**Kick-off: robotic lawn mower without a boundary wire**

We are to develop and build a complete battery robotic mower for a large garden-machinery manufacturer, who will sell it under its own name. Its customers no longer want to bury a wire round the lawn. The machine must find its own way, and see toys, animals and furniture by day and night.

Volume is 40,000 a year. The customer reopens the price every year, so we aim at €640 ex works in the first year and 3% less in each year after. Processes and suppliers are open.

What it must do:
- Mow at least 400 m² an hour, before overlap and turns.
- Set its cutting height by itself, at least from 25 to 50 mm.
- Climb a 45% slope on dry grass.
- Run 1.6 hours on a charge at an average of 40 W.
- Stay within 850 x 600 x 320 mm and 17 kg. One person carries it.
- Live outdoors all season in sun, rain and clippings, and be hosed down (IPX5).
- Meet IEC 60335-2-107. It needs a stop control within easy reach, and the blades must rest within 2 s of a stop or a lift.
- Sense a bump from any side, and survive running into a fixed post at full speed.
- Let the owner change blades with one screwdriver.

What is given:
- The customer's battery pack: 18 V, 5 Ah, 75 x 104 x 44 mm, 0.8 kg.
- The customer's charging dock. It grips two outward-facing contacts, 123.4 mm over their faces and 216 mm above the ground, and sends out a low-frequency magnetic guide signal.

## Design

**What the lawn asks for**

I take 15 kg as the working mass.
- Slope: 147 N x sin 24.2° = 60 N. Rolling in grass, at a tenth of the load, adds 13 N, so the wheels must push 73 N.
- Bump: at 0.52 m/s the machine carries ½ x 15 x 0.52² = 2 J.
- Carrying: 147 N on one hand.
- Area: 400 m² an hour at 0.52 m/s needs a cut of at least 214 mm.

**1. Two driven wheels and a rocking front beam**

Four driven wheels would climb better. But two more gearmotors weigh 0.8 kg each even without brakes, which takes us to about 16.6 of 17 kg, and they are among the dearest bought parts. The price decides for two driven wheels at the rear and two casters in front.

Each wheel needs 73 N x 0.125 m / 2 = 4.6 N m. The 42 mm planetary gearmotor gives 5 N m continuously and 8 at peak, at 40 rpm or 0.52 m/s. An outer bearing in the motor flange sits 35 mm from the tyre's middle. With the whole machine on one wheel, the 12 mm shaft sees 147 x 34.5 / 170 = 30 MPa there.

A rigid front axle would lift a drive wheel on uneven ground. The beam instead rocks 6° each way on a 12 mm pin, so each caster, 163 mm out, can rise or fall 17 mm.

**2. One sealed box under a loose body**

A single shell would need a seal at every cover, lamp and window. I put drives, battery and most boards into a chassis of two halves with one long joint; shafts, controls and plugs have small seals of their own. A 4.5 mm sponge strip lies in a 3.2 mm groove, squeezed by 29%, under 14 screws. The body over it may let water through. The camera is a sealed unit, the antenna must be ordered as one, and each lamp board has yet to be given a varnish and stands on its own gasket.

The body stands on four sprung posts, and this makes it the bump and lift sensor:
- It moves 10 mm sideways as the post springs bend. After 6 mm its tubes meet four rubber buffers.
- Two three-axis Hall sensors in the chassis read magnets in the body, whichever side is pushed.
- Each post's plunger rises up to 10 mm. A Hall sensor reads its magnet through the chassis wall, so no hole is needed.

The carrying handle is screwed into the tail. Its hook meets a chassis ledge after 10 mm. As the body tips about the front posts, the rear plungers have by then risen 10 x 310/423 = 7.3 mm. The sensors have tripped, and the ledge takes the weight.

**3. Light blades that give way**

A rigid steel bar of 240 x 40 x 2 mm weighs 150 g and holds about 21 J at 2,300 rpm. Three loose blades of 2.5 g each hold under 1 J and fold back from a stone. They hang at 94 mm radius on a moulded disc and cut 240 mm.

A sealed 60 W motor drives the disc directly, with no belt to buy or replace. It gives 0.2 N m continuously and 0.4 at peak. A guard surrounds the blades with nearly 3 mm to spare. Its skirt reaches 4 mm below them at the sides and rear, and the front stays open to standing grass. A skid plate turns freely below; its 12 mm holes let a screwdriver, and the 9 mm screw heads, through.

**4. Height without a brake**

Motor, guard and disc hang from one cup, which rests on the nut of an M10 x 1.5 screw. The thread's 3° lead locks itself. At 90 rpm the full 40 mm takes 18 s. Lifting the unit's weight of about 15 N, doubled for friction in the guides, needs 0.03 to 0.05 N m of the motor's 0.25, depending on the thread's friction.

Below the highest setting, the cup can rise off the nut when the skid plate meets a root. Two rods guide it, one in two bushes and one in a slot that forgives their pitch. The line through both passes 12 mm ahead of the screw, so that its lift acts close to the guide. The chassis floor over the disc is raised to 92 mm, which clears the guard by nearly 4 mm at the highest cut.

**5. Finding the way, and the dock**

A satellite antenna lies high under its own cover. A camera with an infrared lamp looks out of the nose. Two coils in the chassis nose follow the dock's signal. Nickel-plated bronze strips on the camera's hood form the contacts.

**6. Stopping**

The red button is 89 mm wide and moves 3 mm. It carries two magnets over two Hall sensors, each with its own line and latch. Either line cuts the motor supply and switches resistors across the windings.

Resistors that keep to the cutting motor's peak of 0.4 N m would stop the disc in about 1.8 s, which leaves little margin. So they are lower and let the braking start at twice that, 0.8 N m and 11.6 A, for which the motor must be ordered. The disc's 0.0012 kg m² at 241 rad/s then has a time constant of 0.0012 x 241 / 0.8 = 0.36 s. Against an estimated friction of 0.035 N m it rests after 0.36 x ln(1 + 0.8 / 0.035) = 1.1 s.

Resistors brake only a turning wheel, so on a slope a stopped machine would creep. Each wheel motor therefore has a spring-applied brake, which closes when the motor supply is cut. It must hold 60 N x 0.125 m / 2 = 3.8 N m at the wheel; its 0.1 N m on the motor's own shaft, through 68:1, holds 6.8. Held open, the two take 2.5 W. They add cost, 24 mm to each motor and 0.3 kg in all. The drawn pieces then come to 14.0 kg, which leaves 1 kg of the 15 for cables and what stands on the boards.

**7. Cables**

The battery lies between the wheel motors, and the main board stands across the tail. Two bundles run forward, one along each side, and pass under the wheel motors' brakes. A folded ribbon lets the lid lift 280 mm, once the nose lead, which has less slack, is unplugged. The body plugs in by one 12-pole connector and one antenna plug. Their leads, 250 and 300 mm long, are too short to reach blades or tyres.

**Making**

At 40,000 a year moulds pay for themselves. Mouldings get draft, and walls mostly of 2.5 to 4 mm. Snap tongues on the lids and caps need slides.
- ASA, moulded, for sunlit parts: body, covers, hatches, nose parts, upper chassis, wheel caps and trims, stop button.
- PP-GF30, moulded, for large stiff parts: lower chassis, wheels, guard, handle, battery holder. TPE tyres are moulded onto the wheels.
- PA6-GF30, moulded, for loaded seats: beam, motor flanges, cup, disc, height frame, skid hub, contact carriers.
- PP, moulded: bumper and casters. PC, moulded: lamps, lens, window, jog wheel.
- Acetal, moulded, for sliding parts: plungers, post caps, height nut; also the stop yoke.
- EPDM: bellows and sockets pressed, buffers cut from tube. Lamp gaskets are die-cut foam.
- Stamped: blades, skid plate, contact strips, camera bracket, socket retainers.
- Die-cast: disc hub. Sintered: wheel hubs, whose hexagon comes from the die.
- Turned: height screw, pivot pin, post balls. Bent rod: caster stems. Headed: blade screws. Coiled: springs.

Bought: motors, battery, camera, antennas, display, encoder, bearings, seals, bushes, connectors, vent and fasteners. Circuit boards are placed and reflowed.

**Assembly and service**

1. Fit both wheel drives to the lower chassis, then the height drive, bellows and cutting motor.
2. Fit battery and boards. Build up the lid aside, lay the seal and close the box.
3. Fit posts, beam with casters, wheels, then disc and skid plate from below.
4. Build the body aside, bumper last, because its flange covers screws of lamps and pod. Plug it in while it is held over the chassis, snap it onto the posts and screw in the handle.

For service the handle comes off first, since its hook would catch the ledge, then the body, then the 14 screws.

**Check against the brief**

- Area: met, 0.24 x 0.52 x 3,600 = about 450 m² an hour against 400.
- Cutting height: met, 20 to 60 mm against 25 to 50.
- Slope: torque not yet shown. 4.6 of 5 N m leaves under a tenth, and the rolling resistance is a guess. It is to be measured in grass; if it is higher, the gearbox needs a larger ratio. Grip to be tested: with an estimated two thirds of the weight on the drive wheels, it needs a friction of 0.8 before weight shifts rearward. If grass gives less, the tyres need coarser lugs or the drive wheels more weight. Standing nose-down, the brakes hold only as well as the tyres grip, which is to be tested.
- Running time: 1.6 h x 40 W = 64 of the pack's 90 Wh. Met at that average; the average itself is to be tested in grass. The brakes' 2.5 W belong to it, but even on top of it they would make only 1.6 h x 42.5 W = 68 Wh.
- Size: met as drawn, about 760 x 540 x 285 mm of 850 x 600 x 320; the width stays open until the body is widened at the wheels. Mass: met, 15 of 17 kg. Carrying: handle, hook and ledge are still to be calculated for 147 N, also with the nose hanging down.
- Outdoor life and IPX5: to be tested.
- IEC 60335-2-107: to be tested. I estimate 1.1 s for the disc to stop, and the guard's open front must pass the probes. The stop button is within easy reach, on top of the tail.
- Bump: sensed wherever the body is hit. Missed beside and behind the drive wheels, where a low object meets the open wheel first. Before release the body must reach down round the wheels, outside and behind, and clear them by more than the 10 mm that it moves; how low, and how wide within the 600 mm, is to be worked out. Survival to be tested: 2 J over the buffers' last 4 mm means 500 N on average and about 1,000 N at the peak if nothing else yields, so I count on the bumper to give; if it gives too little, the buffers must be softer and their travel longer.
- Blade change: met, the slotted screws' 9 mm heads pass the skid plate's 12 mm holes.
- Battery and dock contacts: met, with a cradle for 75 x 104 mm and contacts 123.4 mm over their faces, 216 mm up. Finding the way, seeing obstacles and following the guide signal: to be tested.
- Price: not costed, so neither the €640 nor the yearly 3% is shown; a priced parts list is due. Two driven wheels, the direct-driven disc, the single long joint and the sintered hubs serve it.

Weak spots, all still open:
- The cut ends about 150 mm inside the body's side, so edges stay uncut along walls. The customer must say whether that will do; if not, the disc has to move sideways.
- A root under the skid plate's front edge pushes 166 mm ahead of rods whose bushes are 62 mm apart. Above a friction of 0.19 the cup jams instead of rising, so the bushes must go further apart or the rods further forward.
- The camera sheds 6 W inside a closed hood; its temperature is to be tested in full sun, and if it is too high the bracket must lead the heat outside.

The model doesn't yet have the three changes surely due before release: its lamp boards have no varnish, its body still leaves the drive wheels open beside and behind, and the cup's guide is still the short one.

design.py (build123d, millimetres) builds the pieces and their assembly, and ends with product, the parts list, where each made piece names the folder of its shop programs. Its other words: bodies: what moves as one, the first standing still; joins: how the copies of a body hold; joints: a tree, each at 0 in the pose drawn; stops: copies that meet at the end of a range; loops: pins that close a linkage; couples: gears, screws, belts and cables; followers: pushed along until they touch; rolls: how it runs on the floor; springs: their two ends; cables: drawn only; order: each copy with the way it comes from, and how far; show: about six seconds of the product at work; along: threaded on before the wire is fixed; slings: cloth or cord fast to two bodies; bends: pressed aside as the other moves; in_place: wound, tied or threaded where it sits; yearly: how many are made in a year; spec: the ratings, loads, sizes and flows of such a product; drives: what moves each axis; tools: tool points with their payload. Part 1 of 4:

FILE: design.py
"""Pieces are drawn in the mower's own frame: X forward from the drive axle, Y to its left, Z up from the ground."""

import math
from functools import cache

from build123d import *


# ---- Mouldings and screws
WALL = 3.5  # body
COVER = 3  # covers
SEAM = 0.8
DRAFT = 1  # degrees
PILOT = {2.2: 1.7, 2.9: 2.3, 3.5: 2.8, 4.2: 3.3}  # cored holes for thread-forming screws
CLEAR = {2.9: 3.3, 3.5: 4, 4.2: 4.7}
BOSS = {2.2: 5, 2.9: 6.4, 3.5: 7.6, 4.2: 9}
BARB, RAMP = 0.6, 0.5  # of a snap tongue; its catching face falls by RAMP, so that a lid can be prised off
STAKE = 0.6  # the lip that is heat-staked over a magnet
ROOT_R = 1  # at the roots of deep ribs; where two walls meet, the inside corner has half the wall as its radius

# ---- The body's skin: meridians from the nose round to the tail. Each is its own rounding, then (x, y, z, rounding) from the middle line down to the hem
SOFT = 99  # rounded as far as half-way to the next point
SKIN = [
    (SOFT, [(392, 0, 227), (420, 0, 216, SOFT), (445, 0, 203, SOFT), (465, 0, 192, SOFT), (482, 0, 181, SOFT), (498, 0, 169, 20), (516, 0, 147, 3), (521, 0, 104, 2), (526, 0, 95, 2), (527, 0, 30)]),
    (SOFT, [(385, 0, 229), (417, 24, 217, SOFT), (442, 36, 203, SOFT), (462, 45, 192, SOFT), (479, 51, 181, SOFT), (494, 55, 169, 20), (512, 57, 147, 3), (518, 59, 104, 2), (523, 60, 95, 2), (524, 60, 30)]),
    (SOFT, [(374, 0, 232), (408, 38, 220, SOFT), (435, 60, 205, SOFT), (456, 78, 193, SOFT), (473, 90, 181, SOFT), (486, 96, 169, 20), (503, 99, 147, 3), (507, 100, 127, 2), (513, 101, 115, 2), (515, 102, 30)]),
    (SOFT, [(362, 0, 235), (392, 52, 224, SOFT), (416, 86, 209, SOFT), (436, 114, 197, SOFT), (453, 136, 186, SOFT), (467, 146, 174, 20), (483, 152, 149, 3), (487, 154, 127, 2), (493, 157, 115, 2), (495, 158, 30)]),
    (SOFT, [(348, 0, 239), (368, 58, 230, SOFT), (388, 96, 217, SOFT), (404, 134, 205, SOFT), (421, 168, 193, SOFT), (437, 193, 181, 20), (453, 207, 152, 3), (458, 211, 128, 2), (465, 216, 116, 2), (467, 218, 30)]),
    (SOFT, [(330, 0, 243), (338, 60, 238, SOFT), (346, 96, 227, 30), (352, 118, 219, 30), (372, 176, 205, SOFT), (388, 225, 189, 20), (400, 250, 156, 3), (403, 257, 129, 2), (406, 265, 116, 2), (407, 267, 30)]),
    (SOFT, [(300, 0, 249), (300, 60, 246, SOFT), (300, 104, 238, 7), (304, 126, 223, 10), (312, 184, 211, SOFT), (318, 234, 193, 18), (322, 255, 161, 3), (323, 263, 114, 9), (323, 267, 100, 9), (323, 269, 30)]),
    (9, [(262, 0, 255), (260, 60, 253, SOFT), (258, 111, 246, 6), (256, 138, 223, 8), (256, 188, 213, SOFT), (260, 226, 193, 14), (256, 245, 166, 4), (248, 253, 112, 6), (248, 262, 99, 3), (248, 265, 30)]),
    (6, [(232, 0, 258), (230, 60, 256, SOFT), (226, 115, 251, 5), (226, 148, 222, 8), (226, 176, 212, SOFT), (230, 201, 195, 10), (228, 219, 177, 8), (230, 238, 116, 12), (228, 261, 100, 3), (228, 264, 30)]),
    (5, [(205, 0, 260), (203, 60, 259, SOFT), (200, 117, 254, 5), (200, 146, 228, 20), (200, 168, 210, SOFT), (202, 185, 196, 10), (203, 196, 186, 4), (212, 214, 118, 26), (204, 259, 101, 3), (203, 263, 30)]),
    (8, [(180, 0, 262), (178, 60, 261, SOFT), (174, 119, 256, 5), (174, 138, 240, 20), (172, 160, 222, SOFT), (168, 179, 206, 20), (164, 193, 197, 4), (173, 212, 120, 26), (180, 254, 101, 3), (177, 259, 30)]),
    (7, [(155, 0, 263), (154, 60, 262, SOFT), (152, 120, 257, 5), (150, 132, 250, 5), (148, 143, 243, 6), (146, 171, 214, 40), (143, 189, 192, 20), (146, 195, 125, 20), (148, 200, 100, 9), (147, 203, 30)]),
    (8, [(130, 0, 263), (130, 60, 262, SOFT), (130, 121, 258, 5), (128, 133, 253, 5), (127, 151, 252, 6), (125, 183, 220, 40), (124, 202, 196, 20), (126, 205, 125, 20), (126, 206, 100, 9), (126, 208, 30)]),
    (SOFT, [(95, 0, 263), (95, 60, 262, SOFT), (95, 121, 258, 5), (95, 132, 256, 5), (92, 181, 266, 7), (90, 222, 245, 15), (93, 236, 224, 20), (95, 239, 125, 20), (95, 240, 100, 9), (95, 242, 30)]),
    (14, [(55, 0, 263), (55, 60, 262, SOFT), (55, 121, 258, 5), (55, 131, 258, 5), (58, 210, 281, 7), (53, 258, 272, 5), (60, 266, 247, 20), (62, 269, 125, 20), (62, 270, 100, 9), (62, 272, 30)]),
    (SOFT, [(0, 0, 261), (0, 60, 260, SOFT), (-2, 119, 257, 5), (-2, 127, 257, 5), (-5, 210, 286, 7), (-4, 262, 278, 5), (-2, 269, 252, 20), (-2, 272, 125, 20), (-2, 273, 100, 9), (-2, 275, 30)]),
    (11, [(-50, 0, 257), (-52, 60, 256, SOFT), (-56, 116, 253, 5), (-56, 124, 254, 5), (-70, 208, 282, 7), (-63, 259, 274, 5), (-69, 265, 250, 20), (-71, 269, 125, 20), (-71, 270, 100, 9), (-71, 272, 30)]),
    (SOFT, [(-85, 0, 253), (-95, 58, 251, SOFT), (-105, 110, 248, 5), (-108, 120, 249, 5), (-120, 166, 262, 7), (-125, 194, 256, 7), (-130, 208, 232, 20), (-134, 215, 135, 10), (-135, 217, 110, 9), (-136, 219, 30)]),
    (25, [(-110, 0, 250), (-132, 52, 247, SOFT), (-156, 100, 242, 5), (-162, 110, 242, 5), (-172, 120, 242, 7), (-187, 130, 238, 7), (-198, 136, 213, 20), (-211, 142, 135, 10), (-215, 144, 120, 9), (-216, 145, 30)]),
    (SOFT, [(-122, 0, 248), (-145, 26, 245, SOFT), (-165, 48, 242, SOFT), (-178, 54, 240, SOFT), (-188, 57, 238, SOFT), (-203, 60, 235, 7), (-214, 62, 211, 20), (-227, 64, 135, 10), (-231, 65, 120, 9), (-232, 65, 30)]),
    (SOFT, [(-128, 0, 247), (-148, 0, 245, SOFT), (-167, 0, 242, SOFT), (-180, 0, 240, SOFT), (-190, 0, 238, SOFT), (-205, 0, 235, 7), (-216, 0, 211, 20), (-228, 0, 135, 10), (-232, 0, 120, 9), (-233, 0, 30)]),
]
# The antenna cover in rows from the tail forward: rounding, then (x, y, z, rounding) from the middle line outward; its seam trims it
HUMP = [
    (SOFT, [(30, 0, 262), (30, 46, 261, 6), (30, 68, 260, 6), (30, 100, 258)]),
    (6, [(60, 0, 263), (68, 46, 262, 6), (70, 64, 262, 6), (70, 100, 259)]),
    (7, [(78, 0, 277), (87, 44, 276, 6), (88, 62, 262, 6), (88, 100, 259)]),
    (SOFT, [(155, 0, 281), (155, 38, 279, 6), (155, 57, 261, 6), (155, 100, 258)]),
    (7, [(223, 0, 275), (217, 27, 274, 6), (222, 46, 257, 6), (222, 100, 252)]),
    (8, [(251, 0, 256), (248, 24, 256, 6), (245, 42, 255, 6), (245, 100, 249)]),
    (SOFT, [(290, 0, 251), (290, 24, 250, 6), (290, 42, 249, 6), (290, 100, 242)]),
]

# ---- Seams, as half outlines (x, y, corner radius) from the nose to the tail
OPENING = [(560, 290), (296, 290), (252, 231), (203, 181, 60), (148, 134, 22), (64, 128, 200), (-14, 122, 5), (-2, 92, 5), (66, 83), (47, 45, 8), (44, 0, 200)]
HUMP_SEAM = [(274, 0, 200), (270, 49, 22), (66, 83), (47, 45, 8), (44, 0, 200)]
PLATE_SEAM = [(344, 0, 200), (341, 70, 7), (284, 51, 7), (281, 0, 200)]
POD_SEAM = [(560, 126), (356, 76, 14), (353, 0, 300)]
HATCH_SEAM = [(25, 254, 6), (-45, 253, 6), (-65, 210, 14), (-55, 188, 5), (31, 189, 5), (40, 210, 14)]
HEM = [(-260, 10), (560, 10), (560, 64), (352, 54), (338, 48), (146, 48), (134, 62), (139, 130, 60), (131, 185, 60), (108, 215, 120), (58, 250, 120), (0, 257, 200), (-76, 254, 14), (-120, 208, 90), (-144, 150, 90), (-152, 68, 12), (-260, 76)]  # from the side, with the wheel arch
ARCH_Y = 170
BUMPER_TOP, BUMPER_DIP = 127, 103
CREASE, CREASE_Z = [(501, 140), (512, 100), (520.6, 60), (524, 0)], (70, 81, 93)  # the shallow crease across the bumper's front: its floor in plan, and its heights
BUMPER_SEAM = [(285, 20), (560, 20), (560, BUMPER_TOP), (384, BUMPER_TOP, 14)]  # from the side
DIP = [(59, BUMPER_DIP, 8), (104, BUMPER_TOP + 2), (104, 220), (-104, 220), (-104, BUMPER_TOP + 2), (-59, BUMPER_DIP, 8)]  # from the front

# ---- The shelf: the sloping plane of the body on which lamps, pod and camera stand; sizes below it are in its frame
SHELF = Pos(492, 0, 153) * Rot(0, 5.4, 0)
LAMP_H, LAMP_GAP, LAMP_T = 10.5, 2.5, 2
LAMP_TOP = LAMP_H + LAMP_GAP
LAMP_END = -128
LAMP_CENTRE, LAMP_R, LAMP_MID, LAMP_SCREWS = (-171, 75), 155, 37, 13  # arc of the lamp board; angles of its middle and its screws
LAMP_BOARD, LAMP_PLUG, LAMP_GASKET, LAMP_SEAT = (7, 19), 11, 2, 1.4  # half the board's width and angle; the hole for its plug; its gasket, free and squeezed
LAMP_FLANGE = [(-32, 60), (-32, 100), (-40, 135, 60), (-64, 172, 60), (-92, 194, 20), (-103, 212, 20), (-127, 228, 20), (-220, 228), (-220, 60)]
CHIN = [(42, 0.5, 8), (66, LAMP_TOP, 6), (140, LAMP_TOP), (140, -90), (-140, -90), (-140, LAMP_TOP), (-66, LAMP_TOP, 6), (-42, 0.5, 8)]  # from the front
POD_FOOT = [(24.5, 44, 16), (-20, 69, 60), (-150, 80, 5)]
POD_CROWN = [(23, 39, 12), (-20, 53, 60), (-150, 59, 5)]
POD_H = 66
WINDOW = [(26, 4, 4), (33, 28, 20), (32, 57, 3), (-32, 57, 3), (-33, 28, 20), (-26, 4, 4)]  # from the front
WINDOW_X, WINDOW_T, GLASS_SEAT = 24, 2, 1.5
CAMERA_H, CAMERA_BACK, CAMERA_FEET, BRACKET_T = 41, -20, (-32, 14), 2
BRACKET, CAMERA_SCREW = (24, 24, 56), 15  # foot, half width, height
CAMERA_PLUG, CAMERA_PLUG_L, CAMERA_PLUG_HOLE = 26, 9, 13  # the M8 socket on the camera's back: its height, its length and the bracket's hole
GLASS = (50, 24)
CARRIER = [(7, 39, 2), (9, 47, 3), (-8, 61, 12), (-60, 61, 3), (-60, 44, 3)]
CARRIER_SEAT, CARRIER_H, CARRIER_SCREWS, CARRIER_Y = 58, 8.5, (-48, -22), 48.5
STRIP_T, STRIP_L, STRIP_Y, STRIP_H, STRIP_TAB = 0.5, 44, (44.2, 61.2), 5, (4.8, 12)  # inner tab and outer face; the tab takes a 4.8 x 0.5 push-on receptacle
POD_SCREWS, BOSS_L = [(-68, 82, 18), (-27, 86, 0)], 24  # a longer boss would sink, so a tower of the body rises to meet it
RECESS_W, RECESS_Z, RECESS_X = 90, (109, 144), 508  # in the grey nose insert

# ---- Under the covers
DECK_DROP = 9  # the body's inner deck follows the skin this much lower
DECK_FRONT = [(388, 185, 30), (356, 215, 20), (356, 300), (-140, 300)]
COVER_SCREWS = [(20, 106), (165, 92), (290, 185), (420, 136)]
HUMP_SCREWS = [(98, 30), (210, 16)]
BUMPER_SCREWS, BUMPER_WAYS = [(481, 123), (438, 201), (396, 232)], (20, 45, 65)  # and the way from each to the wall
BUMPER_FLANGE = [(380, 290), (380, 228, 8), (420, 196, 60), (466, 110, 200), (480, 0, 400)]  # the inner edge of the flange along the bumper's top
BOSS_GUSSET = [(-30, 38), (-12, 0), (10, 0), (32, 13), (32, 38)]  # from the side, about the tip of a bumper boss; its foot bears on the flange
NOSE_WALL, INSERT_SCREW = 480, (78, 137)
HATCH_FLOOR, HATCH_CLIPS = 266, [(-48, 210, 180), (24, 210, 0)]  # x, y, the way the barb points
PLATE_FLOOR, PLATE_CLIPS = 226, [(313, 44, 90), (313, -44, -90)]
ANTENNA_X, ANTENNA_Z, ANTENNA_D, ANTENNA_SCREW, ANTENNA_HOLE = 155, 249, 64, 24, 12
POSTS = [(215, 104), (-95, 118)]
BALL_Z, BALL_D, SOCKET_D, SOCKET_H, SOCKET_LIP = 226, 12, 17, 16, 1
BUMP_MAGNETS, BUMP_MAGNET, BUMP_MAGNET_Z = [(92, 0), (230, 0)], (10, 5), 240.5  # over the chassis' two collision sensors
HANDLE_X, HANDLE_Z, HANDLE_W, HANDLE_SCREW, HANDLE_SEAT = -219, 70, 110, (40, 100), -227  # the carrying handle inside the tail: its web's back, its foot, and the body's seat for it
RETAINER, RETAINER_T, RETAINER_HOLE, RETAINER_SCREW = (52, 24, 25.4, 10), 1.5, 14.6, 21  # length, width, width between its legs, rise of its ears
NOSE_CABLE, HARNESS_D, GRIP_X = (373, 0), 6, 332  # a cable tie grips the harness under the name plate's floor

# ---- The control panel, in the frame of its sloping face
CONSOLE = Pos(-188, 0, 227) * Rot(0, -4, 0)
WELL = [(217, 0, 200), (213, 51, 12), (78, 66, 80), (2, 57, 8), (0, 0, 300)]
LENS = [(207, 0, 100), (204, 42, 14), (82, 57, 10), (61, 33, 10), (59, 0, 200)]
LENS_H, DISPLAY_X, DISPLAY = 5, 172, (44, 58)  # 2.8 inch screen
STOP_X, STOP_Z, STOP_TRAVEL = -155, 238, 3
STOP_STEM, STOP_RELIEF = 29, 0.6  # the wells are relieved inward and the stems' bores outward, so that a press on one end is guided by that end alone
STOP = [(19, 46, 6), (-17, 39, 7), (-19, 0, 200)]
STOP_WELL, YOKE_Z, STOP_MAGNET, STOP_FACE = 219, 211, 8, 202.5  # the last: height of the magnets' faces
JOG_X, JOG_D, JOG_Z, JOG_COLLAR = -93, 37, 251, 237

# ---- Wheels, in their own frame: z outward from the tyre's inner face
AXLE_Z, WHEEL_Y, WHEEL_W = 125, 223, 34
TYRE_R, RIM_R, LUGS, LIP = 120, 114, 18, 1.5
WEB_Z, SPOKES, WHEEL_RIBS = 20, 6, 16
CAP_R, CAP_NOTCH = 97, 87
TRIM_R, TRIM_OUT, TRIM_IN, TRIM_T, TRIM_PEG = 105, 113, 98, 2.8, 99
TRIM_PEG_D, TRIM_HEAD = 3.8, (6, 1.2)
TRIM_FLAT = TRIM_OUT - 0.6  # a flat on each pad's edge keeps the gate's vestige off the tyre
CAP_FACE = [(0, 38), (22, 37.5), (38, 31), (40, 31), (43, 34), (90, 35.5), (101, 33.5)]
CAP_T, CAP_SLOT, CAP_FLOOR, CAP_STEP, CAP_CLIP = 2.6, (55, 90, 14), 28, 31, 46
SCALLOP = [(31.5, 66, 4), (37, 52, 2.5)]  # between the spokes, at its floor and over the face: height, inner end, half width there
HUB_AF, SHAFT_D, SHAFT_FLAT, SHAFT_THREAD = 20, 12, 11, 8
SHAFT_PLAY, SHAFT_LEAD = 0.03, 0.3  # the wheel shaft slides into its outer bearing, so that no press loads the gearbox
CASTER_X, CASTER_Y, CASTER_R, CASTER_W, TRAIL, CASTER_GROOVES = 354, 163, 46, 44, 28, 14
STEM_D, STEM_BEND, STEM_TOP, STEM_CRANK, STEM_SIDE, STEM_END = 10, 12, 165.5, 103, 34, 20.2
CASTER_HUB, STEM_THREAD = (-14, 8), 14

# ---- Chassis
TUB_T, SKIN_T = 4, 3  # the chassis' walls, and those of the brackets in it
TUB = [(310, 88, 20), (255, 152, 30), (-132, 152, 30), (-186, 100, 25)]
TUB_DRAFT, SPLIT, FLOOR, FRONT_FLOOR, STEP_X = 1.5, 162, 62, 92, 80
FLANGE, GROOVE, GROOVE_DEEP, SEAL_H = 8, (0.5, 5.5), 3.2, 4.5
LID_SCREWS = [(321.5, 68), (291.2, 127.5), (200, 163.5), (80, 163.5), (-60, 163.5), (-167, 134.3), (-197.5, 62)]
LID_WAYS, EAR, LEDGE_X = (0, 41, 90, 90, 90, 134, 180), [(5.5, -5.5, 4), (5.5, 5.5, 4), (-6, 11), (-6, -11)], -208  # the way each screw's ear points, its outline, and the end of the ledge over the handle
ROOF, SPINE_Z = 174, 234
SPINE = [(270, 77, 30), (-185.6, 77, 12)]
HARNESS, AERIAL, VENT = (288, 0), (100, 104), (100, -104)  # the body's two sockets in the roof, and the vent
GASKET_T, GASKET_FITTED = 1, 0.8
GUSSETS = (-116, -72, -50, 50, 110, 146, 182, 246)
PAD_Y, GEAR_Y, GEAR_D, GEAR_L, BRAKE_L, GEAR_PCD, PAD_SCREW = 166, 200, 42, 136, 24, 36, (31, 19)  # the motor's length includes its brake
BATTERY_X, BATTERY, BATTERY_Z, HOLDER_SCREW, HOLDER_Z = -14, (75, 104, 44), 68, (47, 38), 100
FOAM, FOAM_FITTED = (60, 90, 3), 2
BOARD_T = 1.6
MAIN_X, MAIN_Z, MAIN_BOARD, MAIN_FORKS, MAIN_BACKS, MAIN_GUIDE_Z = -166, 70, (180, 86), (-80, 0, 80), (-62, 62), 130
APP_X, APP_Z, APP_BOARD, APP_SCREWS, APP_SPACER = -82, 196, (190, 112), [(-122, 50), (4, 50)], 14
DISPLAY_Z, DISPLAY_SCREWS = 229, (22, 38)
LOOP_X, LOOP_Z, LOOP_BOARD, LOOP_SCREW = 285, 106, (26, 110), 49
SENSOR_Z, SENSOR_BOARD, SENSOR_SCREW, BUMP_BOARD_Z = 144.5, (30, 52), 21, 222
CELL_X, CELL_Z, CELL_ANTENNA, SPINE_DRAFT = 123, 212, (96, 21, 0.4), 2  # the cellular antenna, stuck inside the spine's right wall

# ---- Front beam
PIVOT_Z, PIVOT_D, PIVOT_BACK, BEAM_ROCK, BEAM_STOP = 138, 12, 311, 6, 50
BEAM_W, BEAM_H, BEAM_HUB = 27, 30, 18  # the last: half the length over the pivot's collars

# ---- Cutting unit; heights are from the blades
DISC_X, CUT_D, CUT_LOW, CUT_HIGH = 215, 240, 20, 60
CUT_H = CUT_HIGH
CUP_FLOOR, CUP_TOP, CUP_D, SLEEVE_D, SLEEVE_TOP = 28.5, 152, 62, 76, 135
RODS, ROD_D, ROD_L, ROD_SEAT = (-60, 42), 8, 130, 12
GUIDE_DOWN, GUIDE_UP, GUIDE_D, GUIDE_BUSH, GUIDE_SLOT = 63, 9, 15, 10, 1.5  # the cup's guides, from its flange; the bushes' outside and length; how far the rods' pitch may stray
GUARD_RIM, SKIRT_Z, SKIRT_OPEN = 5, -4, 65  # the guard's lower edge in front and at the sides, and half the angle that it leaves open to the grass
MOTOR_D, MOTOR_L, MOTOR_PCD = 52, 62, 40
LEAD_X, LEAD_Z, LEAD_PITCH, LEAD_L, FRAME_FEET, FRAME_Z = 143, 156, 1.5, 66, 24, 107
FRAME_T, FRAME_SEAT, THRUST_Z = 4.5, 2.2, 6.4  # the frame's top, and its seats for the motor's boss and the thrust bush
NUT_D, NUT_H, NUT_TAIL = 17, 12, 28  # the last: how far behind the nut stands the rod that keeps it from turning
DISC_R, DISC_SEAT, DISC_SCREW, BLADES, BLADE_R = 104, 8, 17, 3, 94
BLADE_L, BLADE_W, BLADE_T, BLADE_HOLE, BLADE_PLAY = 35, 18, 0.6, 6.2, 1.5
INSERT_D, INSERT_L, INSERT_FLANGE = 6.3, 8, (8, 0.8)
SKID_R, SKID_T, SKID_Z, SKID_SCREW = 106, 2, -6, 15.5

# ---- Body posts
POST_FLOOR, POST_LIFT, POST_SCREW, POST_D = 150, 10, 21, 12
POST_SEAT, POST_SPIGOT, POST_LEAD = (28, 2.6), 25.6, (0.4, 1.1)  # an O-ring's seat in each well's mouth, the cap's spigot, which squeezes it by 20%, and the lead-in of both
POST_SPRING, POST_BUMP = (183, 206), 10  # a coil spring in each post bends in a collision
BUFFERS, BUFFER_Z, BUFFER, BUFFER_GAP = [(140, 114), (-44, 114)], 204, (10, 28, 12), 6  # rubber sleeves on the chassis: bore, outside, length. Tubes of the body meet them after the gap, and the last 4 mm take 2 J


# ======== Modelling helpers
def tan(degrees):
    return math.tan(math.radians(degrees))


def polar(r, degrees):
    return r * math.cos(math.radians(degrees)), r * math.sin(math.radians(degrees))


def whole(half):
    """A symmetric outline from its left half."""
    return [*half, *((p[0], -p[1], *p[2:]) for p in half[::-1] if p[1])]


def pairs(points):
    """Each point on the left and on the right."""
    return [(p[0], side * p[1], *p[2:]) for p in points for side in (1, -1)]


def oblong(x0, x1, y0, y1, r=0):
    return [(x1, y0, r), (x1, y1, r), (x0, y1, r), (x0, y0, r)]


def outline(points, grow=0.0):
    """A closed wire through (x, y, corner radius), anticlockwise, moved outward by grow."""
    corners = []
    for a, p, b in zip([points[-1], *points], points, [*points[1:], points[0]]):
        u, v = (Vector(*p[:2]) - Vector(*a[:2])).normalized(), (Vector(*b[:2]) - Vector(*p[:2])).normalized()
        turn = math.atan2(u.cross(v).Z, u.dot(v))
        tip = Vector(*p[:2]) + Vector(u.Y + v.Y, -u.X - v.X) * (grow / (1 + u.dot(v)))
        if len(p) > 2 and p[2]:
            r = max(p[2] + grow * math.copysign(1, turn), 0.3)
            cut = r * abs(math.tan(turn / 2))
            corners.append((tip - u * cut, tip + (v - u).normalized() * (r / math.cos(turn / 2) - r), tip + v * cut))
        else:
            corners.append((tip,))
    edges = []
    for here, then in zip(corners, [*corners[1:], corners[0]]):
        edges += [Edge.make_three_point_arc(*here)] if len(here) > 1 else []
        edges.append(Edge.make_line(here[-1], then[0]))
    return Wire(edges)


def prism(points, z0, z1, draft=0.0, grow=0.0, on=Plane.XY):
    """The outline, grown, extruded from z0 to z1; it narrows toward z1 by draft."""
    start = Pos(0, 0, z0) * outline(points, grow)
    if draft:
        return on.location * Solid.make_loft([start, Pos(0, 0, z1) * outline(points, grow - abs(z1 - z0) * tan(draft))], ruled=True)
    return on.location * Solid.extrude(Face(start), (0, 0, z1 - z0))


def across(points, grow=0.0):
    """A side view's outline (x, z), right through the mower."""
    return prism(points, -320, 320, grow=grow, on=Plane.XZ)


def turned(profile):
    """The profile (radius, z, and a corner radius where it has one), turned about Z."""
    wire = Plane.XZ.location * outline(profile) if any(p[2:] for p in profile) else Wire.make_polygon([(r, 0, z) for r, z in profile])
    return Solid.revolve(Face(wire), 360, Axis.Z)


def peg(x, y, z0, z1, d, draft=0.6):
    """A round boss or cored hole, d across at z0, narrowing toward z1."""
    long, axis = abs(z1 - z0), Plane((x, y, z0), (1, 0, 0), (0, 0, z1 - z0))
    return Solid.make_cone(d / 2, d / 2 - long * tan(draft), long, axis) if draft else Solid.make_cylinder(d / 2, long, axis)


def bore(x, y, mouth, floor, d, draft=0.0, lead=0.4):
    """A hole with a lead-in at its mouth."""
    return Pos(x, y) * turned([(0, mouth), (d / 2 + lead, mouth), (d / 2, mouth + math.copysign(lead, floor - mouth)), (d / 2 - abs(floor - mouth) * tan(draft), floor), (0, floor)])


def boss(x, y, tip, root, screw):
    """A screw boss that widens from its tip to its root."""
    return peg(x, y, tip, root, BOSS[screw], -0.6)


def pilot(x, y, mouth, floor, screw):
    return bore(x, y, mouth, floor, PILOT[screw], 0.55)


def ring(inner, outer, z0, z1):
    return turned([(inner / 2, z0), (outer / 2, z0), (outer / 2, z1), (inner / 2, z1)])


def rib(x0, x1, y0, y1, root, tip):
    return prism(oblong(x0, x1, y0, y1), root, tip, 0.6)


def edges_at(part, z):
    """The edges that lie level at that height."""
    return [edge for edge in part.edges() if all(abs((edge @ t).Z - z) < 0.01 for t in (0, 0.5, 1))]


def root_edges(part, z):
    """The edges round whatever stands on the level faces at that height."""
    return [edge for face in part.faces().filter_by(Plane.XY) if abs(face.center().Z - z) < 0.01 for wire in face.inner_wires() for edge in wire.edges()]


def round_about(count, first=0):
    return [Rot(0, 0, first + 360 * k / count) for k in range(count)]


def flatted(d, flat, z0, z1, draft=0.0):
    """A shaft or its bore with one flat, facing +x."""
    with BuildPart() as shaft:
        add(peg(0, 0, z0, z1, d, draft))
        add(prism(oblong(flat - d / 2, d, -d, d), z0, z1, -draft), mode=Mode.SUBTRACT)
    return shaft.part


def slotted(x, y, mouth, floor, d, extra, draft=0.55):
    """A cored slot along y, d wide at its floor and wider toward its mouth."""
    return prism(oblong(x - d / 2, x + d / 2, y - (d + extra) / 2, y + (d + extra) / 2, d / 2 - 0.1), floor, mouth, -draft)


def hexagon(af, r=0):
    return [(*polar(af / math.sqrt(3), 60 * k), r) for k in range(6)]


def clip(x, y, way, floor, root, ramp=RAMP):
    """A snap tongue, 10 wide, that hangs from root; its notch grips a floor whose top is at that height."""
    top, low = root - floor, -WALL
    with BuildPart() as tongue:
        add(prism(oblong(-1.5, BARB, -5, 5), low - 3, top, -0.55))
        add(prism([(-0.6, low - 3), (3, low - 3), (3, 0), (0, 0), (0, low), (BARB, low - ramp), (BARB, low - 0.9)], -7, 7, on=Plane.XZ), mode=Mode.SUBTRACT)
    return Pos(x, y, floor) * Rot(0, 0, way) * tongue.part


def magnet_seat(d, high):
    """A pocket over z = 0, whose mouth is staked shut round the magnet."""
    r = d / 2 + 0.05
    return turned([(0, 0), (r - STAKE, 0), (r - STAKE, STAKE), (r, STAKE), (r, STAKE + high), (0, STAKE + high)])


def clip_slot(x, y, way, floor):
    return Pos(x, y) * Rot(0, 0, way) * prism(oblong(-3, 0.02, -5.4, 5.4), floor - 6, floor + 1, -0.6)


# ======== The skin
def eased(points, roundings):
    """Control points of a polygon whose corners are rounded, each over the length given."""
    out = [points[0]]
    for a, p, b, r in zip(points, points[1:], points[2:], roundings):
        before, after = ((q - p) * min(r / (q - p).length, 0.5) for q in (a, b))
        out += [p + before * (1 - t) ** 2 + after * t * t for t in (1 / 6, 1 / 2, 5 / 6)]
    return [*out, points[-1]]


def spline(poles):
    return Edge.make_bspline(poles, [0, 0, 0, *range(len(poles) - 2), *[len(poles) - 3] * 3], 3)


def smoothed(points, steps):
    """Points along the cubic spline that has these control points, so many to a span."""
    spans = list(zip(points, points[1:], points[2:], points[3:]))
    at = lambda a, b, c, d, t: (a * (1 - t) ** 3 + b * (3 * t**3 - 6 * t * t + 4) + c * (1 + 3 * t * (1 + t - t * t)) + d * t**3) / 6
    return [*(at(*span, k / steps) for span in spans for k in range(steps)), at(*spans[-1], 1)]


def flipped(row):
    return [Vector(p.X, -p.Y, p.Z) for p in row]


def sculpted(meridians, inward=0.0):
    """A symmetric solid lofted through meridians, on a flat hem; inward gives the room inside a wall of that thickness."""
    rows = []
    for _, nodes in meridians:
        row = eased([Vector(*p[:3]) for p in nodes], [p[3] for p in nodes[1:-1]])
        step = (row[1] - row[0]) / 2  # one more point, level across the middle line
        rows.append([row[0], row[0] + Vector(step.X, step.Y, step.Z * step.X**2 / (step.X**2 + step.Y**2)), *row[1:]])
    rings = [eased(points, [r for r, _ in meridians])[1:-1] for points in zip(flipped(rows[1]), *rows, flipped(rows[-2]))]
    net = list(zip(*(smoothed(points, 1) for points in rings)))
    sections = []
    for before, row, after in zip([flipped(net[1]), *net], net, [*net[1:], flipped(net[-2])]):
        poles = []
        for k, p in enumerate(row):
            down = (p - row[max(k - 1, 0)] if k else row[1] - p).normalized() + (row[k + 1] - p if k + 1 < len(row) else p - row[k - 1]).normalized()
            j = max(k, 1)
            normal = down.cross((row[j] - before[j]).normalized() + (after[j] - row[j]).normalized()).normalized()
            q = p - (normal if k > 1 else Vector(0, 0, 1)) * inward
            poles.append((q.X, q.Y if k else 0, q.Z if k + 1 < len(row) else p.Z - inward))
        sections.append(Wire([spline(poles)]))
    left = Shell.make_loft(sections).face()
    sides = [left, left.mirror(Plane.XZ)]
    return Solid(Shell([*sides, Face(Wire([side.edges().sort_by(Axis.Z)[0] for side in sides]))])).fix()


@cache
def skin(inward=0.0):
    return sculpted(SKIN, inward)


@cache
def hump():
    rows = [eased([Vector(*p[:3]) for p in whole(nodes[::-1])], [p[3] if p[1] else SOFT for p in whole(nodes[::-1])[1:-1]]) for _, nodes in HUMP]
    lines = [eased(points, [r for r, _ in HUMP[1:-1]]) for points in zip(*rows)]
    sections = []
    for row in zip(*(smoothed([line[0] * 2 - line[1], *line, line[-1] * 2 - line[-2]], 4) for line in lines)):
        feet = [Vector(p.X, p.Y, 225) for p in (row[-1], row[0])]
        sections.append(Wire([spline(row), *Wire.make_polygon([row[-1], *feet, row[0]], close=False).edges()]))
    return Solid.make_loft(sections)


def height(x, y, solid=None):
    """The skin's height there, in whole millimetres."""
    return round(max(p.Z for p, _ in (solid or skin()).find_intersection_points(Axis((x, abs(y), 0), (0, 0, 1)))))


def shelf_skin(inward=0.0):
    return SHELF.inverse() * skin(inward)


def under_shelf(h=0.0):
    return SHELF * prism(oblong(-900, 200, -400, 400), -260, h)


def lamp_point(r, degrees):
    x, y = polar(r, LAMP_MID + degrees)
    return LAMP_CENTRE[0] + x, LAMP_CENTRE[1] + y


def lamp_arc(grow=0.0):
    """The lamp board's outline, grown, about the centre of its arc."""
    half, angle = LAMP_BOARD[0] + grow, LAMP_BOARD[1] + math.degrees(grow / LAMP_R)
    arcs = [Edge.make_three_point_arc(polar(LAMP_R + s * half, -s * angle), (LAMP_R + s * half, 0), polar(LAMP_R + s * half, s * angle)) for s in (1, -1)]
    return Face(Wire([arcs[0], Edge.make_line(arcs[0] @ 1, arcs[1] @ 0), arcs[1], Edge.make_line(arcs[1] @ 1, arcs[0] @ 0)]))


def on_shelf(x, y, h=0):
    return tuple((SHELF * Pos(x, y, h)).position)


@cache
def cover_seats(screws=tuple(COVER_SCREWS + HUMP_SCREWS)):
    """Where the covers' bosses stand: in pockets of the body's deck, or on towers of its shelf."""
    return [(x, y, height(x, y) - (DECK_DROP + 4 if x < DECK_FRONT[0][0] else BOSS_L)) for x, y in pairs(screws)]


SHELF_SCREWS = [*POD_SCREWS, lamp_point(LAMP_R, -LAMP_SCREWS), lamp_point(LAMP_R, LAMP_SCREWS), CAMERA_FEET]  # pod, lamps, camera bracket


# ======== The floating body. Each sculpted moulding is its outside less its room
def deck_recess(wall):
    """What the covers fill: the body is sunk there to its deck and shelf."""
    with BuildPart() as deck:
        add(Pos(0, 0, -DECK_DROP) * skin(wall))
        add(prism(whole(DECK_FRONT), 150, 270, 25, grow=7 - wall), mode=Mode.INTERSECT)
    with BuildPart() as recess:
        add(prism(whole(OPENING), 130, 300, -0.6, grow=wall - 0.8))
        add(under_shelf(-wall), mode=Mode.SUBTRACT)
        add(deck.part, mode=Mode.SUBTRACT)
    return recess.part


def body_pockets(wall):
    """Flat-floored pockets for hatches, name plate, antenna, magnets and the covers' bosses, and the funnel round the control panel."""
    hatch = prism(HATCH_SEAM, HATCH_FLOOR - wall, 295, -DRAFT, grow=0.55 * wall)
    return [
        hatch, hatch.mirror(Plane.XZ),
        prism(whole(PLATE_SEAM), PLATE_FLOOR - wall, 256, -DRAFT, grow=wall - 3),
        peg(ANTENNA_X, 0, ANTENNA_Z - wall, 262, ANTENNA_D + 2 + 2 * wall, -DRAFT),
        *(peg(*at, BUMP_MAGNET_Z - wall, 258, BUMP_MAGNET[0] + 0.1 + 1.6 * wall, -DRAFT) for at in BUMP_MAGNETS),
        *(peg(x, y, z - wall, z + 11, 9 + 1.6 * wall, -DRAFT) for x, y, z in cover_seats() if x < DECK_FRONT[0][0]),
        CONSOLE * prism(whole(WELL), 4.6 - wall / 2, 34, -32, grow=0.7 * wall),
    ]


def towers(wall):
    tops = [*(Pos(*seat) for seat in cover_seats() if seat[0] > DECK_FRONT[0][0]), *(SHELF * Pos(*seat) for seat in pairs(POD_SCREWS[:1]))]
    return [top * peg(0, 0, -wall, -BOSS_L, 14 - 1.5 * wall, -8) for top in tops]


def retainer_screws():
    return [(x + dx, y, BALL_Z - SOCKET_H / 2 + RETAINER[3]) for x, y in pairs(POSTS) for dx in (RETAINER_SCREW, -RETAINER_SCREW)]


def handle_screws():
    return [(side * HANDLE_SCREW[0], HANDLE_SCREW[1]) for side in (1, -1)]


def boss_gussets():
    """Each ties one of the bumper's bosses to the wall before it and the shelf behind it."""
    (back, high), front = BOSS_GUSSET[0], BOSS_GUSSET[-1][0]
    with BuildPart() as web:
        add(rib(back - 1, front + 1, -1.2, 1.2, high + 1, -1))
        add(prism(BOSS_GUSSET, -3, 3, on=Plane.XZ), mode=Mode.INTERSECT)
    return [Pos(x, side * y, BUMPER_TOP) * Rot(0, 0, side * way) * web.part for (x, y), way in zip(BUMPER_SCREWS, BUMPER_WAYS) for side in (1, -1)]


def body_outside():
    with BuildPart() as outside:
        add(skin())
        add(deck_recess(0), mode=Mode.SUBTRACT)
        add([*body_pockets(0), *(peg(*at, 168, 153, 4.6) for at in pairs(BUMPER_SCREWS))], mode=Mode.SUBTRACT)  # the bumper's bosses are cored from above
        add([prism(oblong(-240, HANDLE_SEAT - WALL, y - 5, y + 5), z - 5, z + 30) for y, z in handle_screws()], mode=Mode.SUBTRACT)  # flats for the handle's screws
        add(towers(0))
    return outside.part


def body_room():
    y, z = INSERT_SCREW
    mouth, hem, tube = BALL_Z - SOCKET_H / 2, BUFFER_Z + 2.5, BUFFER[1] + 2 * BUFFER_GAP
    with BuildPart() as room:
        add(skin(WALL))
        add(deck_recess(WALL), mode=Mode.SUBTRACT)
        add(body_pockets(WALL), mode=Mode.SUBTRACT)
        add([across([p for p in HEM if p[1] < 100]), *(prism(HEM, side * ARCH_Y, side * 330, on=Plane.XZ) for side in (1, -1))])
        add([across(BUMPER_SEAM, SEAM), *towers(WALL)])
        add([
            prism(oblong(NOSE_WALL - 2, NOSE_WALL, -100, 100), 130, 154, -0.6),  # wall behind the nose insert
            *(boss(*at, BUMPER_TOP, 165, 3.5) for at in pairs(BUMPER_SCREWS)), *boss_gussets(),
            *(peg(*at, mouth, 262, SOCKET_D + 5, -0.6) - peg(*at, mouth, 262, SOCKET_D - 1.5) for at in pairs(POSTS)),  # tubes for the posts' sockets
            *(peg(*seat, 262, 5.8, -0.55) for seat in retainer_screws()),
            *(peg(*at, hem, 266, tube + 4, -0.6) - bore(*at, hem, 266, tube, 0.55, 0.8) for at in pairs(BUFFERS)),  # tubes round the buffers
            *(prism(oblong(-240, HANDLE_SEAT, across_y - 6, across_y + 6), up - 6, up + 40) for across_y, up in handle_screws()),
        ], mode=Mode.SUBTRACT)
        add([
            *(prism([(s * y - 2.3, 125), (s * y + 2.3, 125), (s * y + 2, z + 2, 1.5), (s * y - 2, z + 2, 1.5)], NOSE_WALL - 5, NOSE_WALL + 2, on=Plane.YZ) for s in (1, -1)),
            *(pilot(*at, BUMPER_TOP, 150, 3.5) for at in pairs(BUMPER_SCREWS)),
            *(bore(*at, mouth, mouth + SOCKET_H, SOCKET_D, 0.55) for at in pairs(POSTS)),
            *(pilot(x, y, z, height(x, y) - COVER - (DECK_DROP if x > 0 else 0), 2.9) for x, y, z in retainer_screws()),
            *(clip_slot(*c, HATCH_FLOOR) for c in pairs(HATCH_CLIPS)),
            *(clip_slot(*c, PLATE_FLOOR) for c in PLATE_CLIPS),
            *(prism(oblong(GRIP_X - 2.4, GRIP_X + 2.4, *sorted((s * HARNESS_D / 2, s * (HARNESS_D / 2 + 2.4)))), PLATE_FLOOR - 6, PLATE_FLOOR + 1, -0.6) for s in (1, -1)),
        ])
    return room.part


def body_openings():
    """Windows and holes right through the wall; the mould parts on their outer edges."""
    return [
        CONSOLE * prism(whole(WELL), -10, 12, 6, grow=2.2),
        prism(whole([(560, POD_SEAM[0][1] + 0.4), (NOSE_WALL + 0.4, 106.8)]), 120, 175),  # notch for the nose insert
        peg(*NOSE_CABLE, 154, 220, 22),
        *(peg(*at, seat - 9, seat + 9, CLEAR[3.5], 0) for *at, seat in cover_seats()),
        *(peg(*at, seat - 6, seat + 2, CLEAR[3.5], 0) for *at, seat in (on_shelf(*p) for p in pairs(SHELF_SCREWS))),
        *(peg(ANTENNA_X, y, ANTENNA_Z - 9, ANTENNA_Z + 9, 3.4, 0) for y in (ANTENNA_SCREW, -ANTENNA_SCREW)),
        *(peg(*at, seat - 6, seat + 3, LAMP_PLUG + 2, 0) for *at, seat in (on_shelf(*p) for p in pairs([lamp_point(LAMP_R, 0)]))),
    ]


def hollowed(outside, room):
    with BuildPart() as shell:
        add(outside)
        add(room, mode=Mode.SUBTRACT)
    return shell.part


def make_body():
    with BuildPart() as body:
        add(hollowed(body_outside(), body_room()))
        add([*body_openings(), peg(ANTENNA_X, 0, ANTENNA_Z - 9, ANTENNA_Z + 9, ANTENNA_HOLE, 0), *(Plane.YZ.location * peg(*at, -240, HANDLE_SEAT + 1, CLEAR[3.5], 0) for at in handle_screws())], mode=Mode.SUBTRACT)
    return body.part


def make_carrying_handle():
    """Its z points forward from the web's back. The foot lies under the tail's hem; the hook meets the chassis' ledge once the body has risen far enough to trip the lift sensors."""
    w, foot, top, seat, reach = HANDLE_W / 2, HANDLE_Z, SPLIT - TUB_T - POST_LIFT, HANDLE_SEAT - HANDLE_X, LEDGE_X + POST_BUMP + 2 - HANDLE_X
    with BuildPart() as handle:
        add(prism([(w, foot, 1), (w, foot + 40, 20), (w - 10, top, 1), (10 - w, top, 1), (-w, foot + 40, 20), (-w, foot, 1)], 0, WALL, DRAFT))
        add([prism(oblong(-w, w, foot, foot + 3.6, 1), 0, seat - WALL, 0.6), prism(oblong(10.5 - w, w - 10.5, top - 4, top, 1), 0, reach, 0.6)])
        add([rib(y - 1, y + 1, foot + 1, foot + 38, 0, seat + 0.3) for y in (-HANDLE_SCREW[0], -14, 14, HANDLE_SCREW[0])] + [boss(*at, seat, 0, 3.5) for at in handle_screws()])
        for y in (-36, -12, 12, 36):  # gussets under the hook
            add(rib(y - 1.1, y + 1.1, top - 27, top - 1, 1, reach) & prism([(top - 27, 1), (top, 1), (top, reach - 1), (top - 4, reach - 1), (top - 27, WALL)], y - 2, y + 2, on=Plane.YZ))
        add([pilot(*at, seat, WALL + 1, 3.5) for at in handle_screws()], mode=Mode.SUBTRACT)
    return handle.part


def top_cover_outside():
    with BuildPart() as outside:
        add(skin())
        add(prism(whole(OPENING), 140, 300, grow=-SEAM), mode=Mode.INTERSECT)
        add([prism(whole(seam), 130, 310, grow=SEAM / 2) for seam in (PLATE_SEAM, POD_SEAM)], mode=Mode.SUBTRACT)
        add(prism(whole([*HUMP_SEAM[:2], (30, 89)]), 130, 310, grow=SEAM / 2), mode=Mode.SUBTRACT)
    return outside.part


def top_cover_room():
    seats = cover_seats()[: 2 * len(COVER_SCREWS)]
    with BuildPart() as room:
        add(skin(COVER))
        add(SHELF * across([(-700, -200), (120, -200), (120, LAMP_TOP), (LAMP_END + 14, LAMP_TOP, 8), (LAMP_END - 1, SEAM), (-700, SEAM)]))
        add([boss(x, y, z, z + 50, 3.5) for x, y, z in seats], mode=Mode.SUBTRACT)
        add([pilot(x, y, z, min(height(x, y) - 2.5, z + 22), 3.5) for x, y, z in seats])
    return room.part


def make_top_cover():
    return hollowed(top_cover_outside(), top_cover_room())


def antenna_cover_outside():
    with BuildPart() as outside:
        add(hump())
        add(prism(whole(HUMP_SEAM), 235, 300, grow=-SEAM), mode=Mode.INTERSECT)
    return outside.part


def antenna_cover_room():
    seats = cover_seats()[2 * len(COVER_SCREWS) :]
    with BuildPart() as room:
        add(Pos(0, 0, -COVER - 0.3) * hump())
        add([boss(x, y, z, 290, 3.5) for x, y, z in seats], mode=Mode.SUBTRACT)
        add([pilot(x, y, z, height(x, y, hump()) - 3, 3.5) for x, y, z in seats])
    return room.part


def make_antenna_cover():
    return hollowed(antenna_cover_outside(), antenna_cover_room())


def lid_outside(seam, floor):
    with BuildPart() as outside:
        add(skin())
        add(prism(seam, floor - 10, 300, grow=-SEAM / 2), mode=Mode.INTERSECT)
    return outside.part


def lid_room(floor, clips, feet):
    """Under a small snap-in lid: two tongues, and feet that stand on its pocket's floor."""
    with BuildPart() as room:
        add(skin(COVER))
        add([clip(*c, floor, 295) for c in clips], mode=Mode.SUBTRACT)
        add([peg(x, y, floor, 295, 2.6, -0.6) for x, y in feet], mode=Mode.SUBTRACT)
    return room.part


def name_plate_outside():
    return lid_outside(whole(PLATE_SEAM), PLATE_FLOOR)


def name_plate_room():
    return lid_room(PLATE_FLOOR, PLATE_CLIPS, pairs([(292, 30), (333, 30)]))


def make_name_plate():
    return hollowed(name_plate_outside(), name_plate_room())


def hatch_outside():
    with BuildPart() as outside:
        add(lid_outside(HATCH_SEAM, HATCH_FLOOR))
        add(prism(oblong(-6, 10, 251, 260, 1), 250, 300), mode=Mode.SUBTRACT)  # notch to prise it off
    return outside.part


def hatch_room():
    return lid_room(HATCH_FLOOR, HATCH_CLIPS, [(x, y) for x in (-36, 14) for y in (195, 244)])


@cache
def make_left_hatch():
    return hollowed(hatch_outside(), hatch_room())


def make_right_hatch():
    return mirror(make_left_hatch(), Plane.XZ)


def bumper_dip(grow=0.0):
    return prism(DIP, 270, 570, grow=grow, on=Plane.YZ)


def bumper_outside():
    (end_x, end_y), (low, deepest, high) = CREASE[0], CREASE_Z
    with BuildPart() as outside:
        add(skin())
        add(across(BUMPER_SEAM), mode=Mode.INTERSECT)
        add(bumper_dip(), mode=Mode.SUBTRACT)
        with BuildLine(Plane.XY.offset(deepest)) as floor:
            Spline(*whole(CREASE))
        with BuildSketch(Plane.XZ.offset(-end_y)):
            Polygon((end_x, deepest), (end_x + 2.5, low), (end_x + 2.5, high), align=None)
        sweep(path=floor.line, normal=(0, 1, 0), mode=Mode.SUBTRACT)
    return outside.part

def bumper_room():
    """A flange follows the top edge through the dip, and carries a bump to the body's bosses."""
    with BuildPart() as flange:
        add([prism(oblong(300, 570, -300, 300), BUMPER_TOP - WALL, BUMPER_TOP + 4), bumper_dip(WALL)])
        add(prism(whole([(260, 290), *BUMPER_FLANGE])[::-1], BUMPER_DIP - 2 * WALL, 230, 3 * DRAFT), mode=Mode.SUBTRACT)
    with BuildPart() as room:
        add(skin(WALL))
        add(flange.part, mode=Mode.SUBTRACT)
        add([peg(x, y, BUMPER_TOP - 6, BUMPER_TOP + 6, CLEAR[3.5], 0) for x, y in pairs(BUMPER_SCREWS)])
        add(across(HEM))
    return room.part


def make_bumper():
    return hollowed(bumper_outside(), bumper_room())


def nose_recess(wall):
    z0, z1 = RECESS_Z
    return Plane.YZ.location * Solid.make_loft(
        [Pos(0, 0, RECESS_X - wall) * outline(oblong(-RECESS_W / 2 + 11, RECESS_W / 2 - 11, z0 + 3, z1 - 3, 2), 0.6 * wall),
         Pos(0, 0, RECESS_X + 16) * outline(oblong(-RECESS_W / 2 - 6, RECESS_W / 2 + 6, z0 - 1, z1 + 2, 3), 1.2 * wall)], ruled=True)


def nose_insert_outside():
    with BuildPart() as outside:
        add(skin())
        add(SHELF * prism(CHIN[::-1], -14, 60, grow=-SEAM / 2, on=Plane.YZ), mode=Mode.INTERSECT)
        add(prism([*DIP[:1], (101, BUMPER_TOP, 8), (150, BUMPER_TOP), (150, 220), (-150, 220), (-150, BUMPER_TOP), (-101, BUMPER_TOP, 8), DIP[-1]], 440, 570, grow=-SEAM, on=Plane.YZ), mode=Mode.INTERSECT)
        add(nose_recess(0), mode=Mode.SUBTRACT)
    return outside.part


def nose_insert_room():
    y, z = INSERT_SCREW
    with BuildPart() as beside:
        add(prism(oblong(460, 550, -170, 170), 60, 230))
        add(prism(whole(POD_SEAM), 50, 240, grow=-SEAM / 2), mode=Mode.SUBTRACT)
    with BuildPart() as room:
        add(skin(COVER))
        add(nose_recess(COVER), mode=Mode.SUBTRACT)
        add([Plane.YZ.location * boss(s * y, z, NOSE_WALL + 0.1, 530, 3.5) for s in (1, -1)], mode=Mode.SUBTRACT)
        add([Plane.YZ.location * pilot(s * y, z, NOSE_WALL + 0.1, 505, 3.5) for s in (1, -1)])
        add(beside.part)
    return room.part


def make_nose_insert():
    return hollowed(nose_insert_outside(), nose_insert_room())


def pod_hood(wall):
    """The camera's hood, with a seat on each shoulder for a charging contact."""
    with BuildPart() as hood:
        add(Solid.make_loft([Pos(0, 0, -12) * outline(whole(POD_FOOT), -wall), Pos(0, 0, POD_H - wall) * outline(whole(POD_CROWN), -wall)], ruled=True))
        fillet(hood.edges().group_by(Axis.Z)[-1], 4.5 - wall)
        seat = prism(CARRIER, CARRIER_SEAT - wall, POD_H + 5, -DRAFT, grow=0.3 + wall)
        add([seat, seat.mirror(Plane.XZ)], mode=Mode.SUBTRACT)
    return hood.part


def window_tool():
    """The window's rebate and opening."""
    with BuildPart() as tool:
        add(prism(WINDOW, WINDOW_X - WINDOW_T, WINDOW_X + 30, grow=0.15, on=Plane.YZ))
        add(prism(WINDOW, WINDOW_X - 9, WINDOW_X, grow=-2.5, on=Plane.YZ))
    return tool.part


def nose_pod_outside():
    with BuildPart() as outside:
        add(shelf_skin())
        add(pod_hood(0))
        add(SHELF.inverse() * prism(whole(POD_SEAM), 130, 300, grow=-SEAM / 2), mode=Mode.INTERSECT)
    return outside.part


def nose_pod_room():
    with BuildPart() as room:
        add(shelf_skin(COVER))
        add(pod_hood(COVER))
        add(prism(CHIN[::-1], -180, 70, grow=SEAM / 2, on=Plane.YZ))
        add([boss(x, y, h, 70, 3.5) for x, y, h in pairs(POD_SCREWS)], mode=Mode.SUBTRACT)
        add([pilot(x, y, h, h + BOSS_L, 3.5) for x, y, h in pairs(POD_SCREWS)])
        add([peg(x, s * CARRIER_Y, CARRIER_SEAT - 6, CARRIER_SEAT + 1, CLEAR[2.9], 0) for x in CARRIER_SCREWS for s in (1, -1)])
        x, y = sum(CARRIER_SCREWS) / 2, STRIP_Y[0]
        add([prism(oblong(x - 3, x + 3, s * (y + 0.9) - 1.1, s * (y + 0.9) + 1.1), CARRIER_SEAT - 6, CARRIER_SEAT + 0.5) for s in (1, -1)])  # for the contacts' tabs
    return room.part


def make_nose_pod():
    with BuildPart() as pod:
        add(hollowed(nose_pod_outside(), nose_pod_room()))
        add(window_tool(), mode=Mode.SUBTRACT)
    return pod.part


def headlight_outside():
    with BuildPart() as outside:
        add(shelf_skin())
        add(prism([(LAMP_END, -2), (80, -2), (80, LAMP_H), (LAMP_END + 14, LAMP_H)], -300, -60, on=Plane.XZ), mode=Mode.INTERSECT)
        add([prism(LAMP_FLANGE, -5, 20), SHELF.inverse() * prism(whole(POD_SEAM), 130, 200, grow=SEAM / 2)], mode=Mode.SUBTRACT)
        add([peg(*lamp_point(LAMP_R, a), LAMP_H - 1, LAMP_H + 1.5, BOSS[2.9], 10) for a in (-LAMP_SCREWS, LAMP_SCREWS)])  # they close the screws' holes
    return outside.part


def headlight_room():
    """A trough closes round the lamp board, and presses on its gasket."""
    screws, board_top, ceiling = [lamp_point(LAMP_R, a) for a in (-LAMP_SCREWS, LAMP_SCREWS)], LAMP_SEAT + BOARD_T, LAMP_H - LAMP_T
    trough = [Solid.make_loft([Pos(0, 0, z) * lamp_arc(grow).outer_wire() for z, grow in ((LAMP_SEAT, tip), (LAMP_H, root))], ruled=True) for tip, root in ((2.2, 2.4), (0.6, 0.4))]
    with BuildPart() as walls:
        add(trough[0])
        fillet([edge for edge in walls.edges() if edge.bounding_box().size.Z > LAMP_T], LAMP_T)
        add(prism(oblong(LAMP_R - 50, LAMP_R + 50, -100, 100), ceiling, LAMP_H + 1))
        fillet(root_edges(walls, ceiling), LAMP_T / 2)
        with BuildPart(mode=Mode.SUBTRACT) as inside:
            add(trough[1])
            split(bisect_by=Plane.XY.offset(ceiling), keep=Keep.BOTTOM)
            fillet(edges_at(inside, ceiling), LAMP_T / 2)
    with BuildPart() as room:
        add(shelf_skin(COVER))
        add(prism(oblong(-200, 90, 40, 320), -30, ceiling), mode=Mode.INTERSECT)
        add(prism(oblong(-210, 100, 30, 330), -40, 0))
        add([Pos(*LAMP_CENTRE) * Rot(0, 0, LAMP_MID) * walls.part, *(boss(x, y, board_top, LAMP_H, 2.9) for x, y in screws)], mode=Mode.SUBTRACT)
        add([pilot(x, y, board_top, LAMP_H - 0.3, 2.9) for x, y in screws])
    return room.part


@cache
def make_left_headlight():
    return hollowed(headlight_outside(), headlight_room())


def make_right_headlight():
    return mirror(make_left_headlight(), Plane.XZ)


GASKET_GROW, GASKET_HOLES = 2.8, [(LAMP_R, 0, LAMP_PLUG), *((*polar(LAMP_R, a), 3) for a in (-LAMP_SCREWS, LAMP_SCREWS))]


def make_lamp_gasket():
    """Closed-cell foam under the lamp board and the headlight's trough; its origin is the centre of their arc."""
    with BuildPart() as gasket:
        extrude(lamp_arc(GASKET_GROW), LAMP_GASKET, (0, 0, 1))
        add([peg(x, y, 0, LAMP_GASKET, d, 0) for x, y, d in GASKET_HOLES], mode=Mode.SUBTRACT)
    return gasket.part


def make_camera_window():
    w, h = GLASS
    with BuildPart() as window:
        add(prism(WINDOW, 0, GLASS_SEAT + 1.1))
        add(prism(oblong(-w / 2, w / 2, CAMERA_H - h / 2, CAMERA_H + h / 2, 1), GLASS_SEAT, 5, grow=0.1), mode=Mode.SUBTRACT)  # rebate for the glass
        add(prism(oblong(-w / 2, w / 2, CAMERA_H - h / 2, CAMERA_H + h / 2, 3), -1, 5, grow=-2), mode=Mode.SUBTRACT)
    return window.part


def make_camera_glass():
    with BuildPart() as glass:
        with BuildSketch():
            RectangleRounded(*GLASS, 1)
        extrude(amount=1.1)
    return glass.part


@cache
def make_left_contact_carrier():
    top = CARRIER_H - STRIP_T
    with BuildPart() as carrier:
        add(prism(CARRIER, 0, top - 3, 2))
        add(prism(CARRIER, top - 3, top, 30, grow=-(top - 3) * tan(2)))
        add(prism(CARRIER, 0, top - 2.2, 2, grow=-1.8), mode=Mode.SUBTRACT)
        add([boss(x, CARRIER_Y, 0, top - 2, 2.9) for x in CARRIER_SCREWS])
        add(rib(CARRIER_SCREWS[0] - 2.8, CARRIER_SCREWS[0] + 2.8, 44.2, CARRIER_Y, top - 2, 0))
        add([pilot(x, CARRIER_Y, 0, top - 1.5, 2.9) for x in CARRIER_SCREWS], mode=Mode.SUBTRACT)
        add(prism([(STRIP_Y[1] - 1.2, -0.1), (STRIP_Y[1] + 0.1, -0.1), (STRIP_Y[1] + 0.1, 1.2)], -70, 0, on=Plane.YZ), mode=Mode.SUBTRACT)  # clears the strip's bend
    return carrier.part


def make_right_contact_carrier():
    return mirror(make_left_contact_carrier(), Plane.XZ)


def make_contact_strip():
    """Lies under its carrier; the outer leg meets the dock, the tab takes the wire."""
    (inner, outer), (wide, long), t, r = STRIP_Y, STRIP_TAB, STRIP_T, 2 * STRIP_T
    edge = inner + t + r
    with BuildPart() as strip:
        add(prism([(edge, 0), (outer + t, 0, r + t), (outer + t, STRIP_H), (outer, STRIP_H), (outer, t, r), (edge, t)], -STRIP_L / 2, STRIP_L / 2, on=Plane.YZ))
        add(prism([(inner, -long), (inner + t, -long), (inner + t, 0, r), (edge + 1, 0), (edge + 1, t), (inner, t, r + t)], -wide / 2, wide / 2, on=Plane.YZ))
        with Locations(*[(x - sum(CARRIER_SCREWS) / 2, CARRIER_Y, t) for x in CARRIER_SCREWS]):
            Hole(CLEAR[2.9] / 2)
    return strip.part


def make_camera_bracket():
    """Carries the camera and spreads its heat."""
    t, back, (x, y), (foot, half, high) = BRACKET_T, CAMERA_BACK, CAMERA_FEET, BRACKET
    with BuildPart() as bracket:
        add(prism([(back - foot, 0), (back, 0, 2 * t), (back, high), (back - t, high), (back - t, t, t), (back - foot, t)], -half, half, on=Plane.XZ))
        with Locations((x, y, t), (x, -y, t)):
            Hole(PILOT[3.5] / 2)
        with Locations(Plane.YZ.offset(back)):
            with Locations((CAMERA_SCREW, CAMERA_H), (-CAMERA_SCREW, CAMERA_H)):
                Hole(1.7, t)
            with Locations((0, CAMERA_PLUG)):
                Hole(CAMERA_PLUG_HOLE / 2, t)
    return bracket.part


def make_post_socket():
    r, h, ball = SOCKET_D / 2, SOCKET_H / 2, BALL_D / 2
    with BuildPart() as socket:
        add(turned([(7.2, -h), (r, -h), (r, h - 1), (r - 1, h), (2.5, h), (2.5, 0), (ball - SOCKET_LIP, 0), (ball - SOCKET_LIP, -4)]))
        Sphere(ball, mode=Mode.SUBTRACT)
    return socket.part


def make_buffer():
    return make_ring(*BUFFER)


def make_socket_retainer():
    """A stirrup that keeps a socket in the body when that is lifted or pulled off its posts."""
    (long, wide, gap, rise), t = RETAINER, RETAINER_T
    half = [(gap / 2 + t, 0, 2 * t), (gap / 2 + t, rise, t), (long / 2, rise), (long / 2, rise + t), (gap / 2, rise + t, 2 * t), (gap / 2, t, t)]
    with BuildPart() as retainer:
        add(prism([*half, *((-x, *rest) for x, *rest in half[::-1])], -wide / 2, wide / 2, on=Plane.XZ))
        add(prism(oblong(-long / 2, long / 2, -wide / 2, wide / 2, 3), 0, rise + t), mode=Mode.INTERSECT)
        add([peg(x, 0, 0, rise + t, d, 0) for x, d in ((0, RETAINER_HOLE), (RETAINER_SCREW, CLEAR[2.9]), (-RETAINER_SCREW, CLEAR[2.9]))], mode=Mode.SUBTRACT)
    return retainer.part


# ======== The sealed chassis
def tub(wall):
    """The lower chassis' outside, or with wall its room: deep at the rear, raised over the blade disc."""
    with BuildPart() as shape:
        add(prism(whole(TUB), SPLIT, FLOOR + wall, TUB_DRAFT, grow=-wall))
        fillet(shape.edges().group_by(Axis.Z)[0], 8 - wall)
        add(across([(STEP_X - 14, 20), (400, 20), (400, FRONT_FLOOR), (STEP_X + 4, FRONT_FLOOR, 6)], wall), mode=Mode.SUBTRACT)
        fillet([edge for edge in edges_at(shape, FRONT_FLOOR + wall) if edge.center().X > DISC_X], 1.5 * TUB_T - wall)  # runs on round the step
    return shape.part


def axle_frame(side, y):
    """On the drive axle, z outward."""
    return Pos(0, side * y, AXLE_Z) * Rot(-90 * side, 0, 0)


def corners(x, y):
    return [(a * x, b * y) for a in (1, -1) for b in (1, -1)]
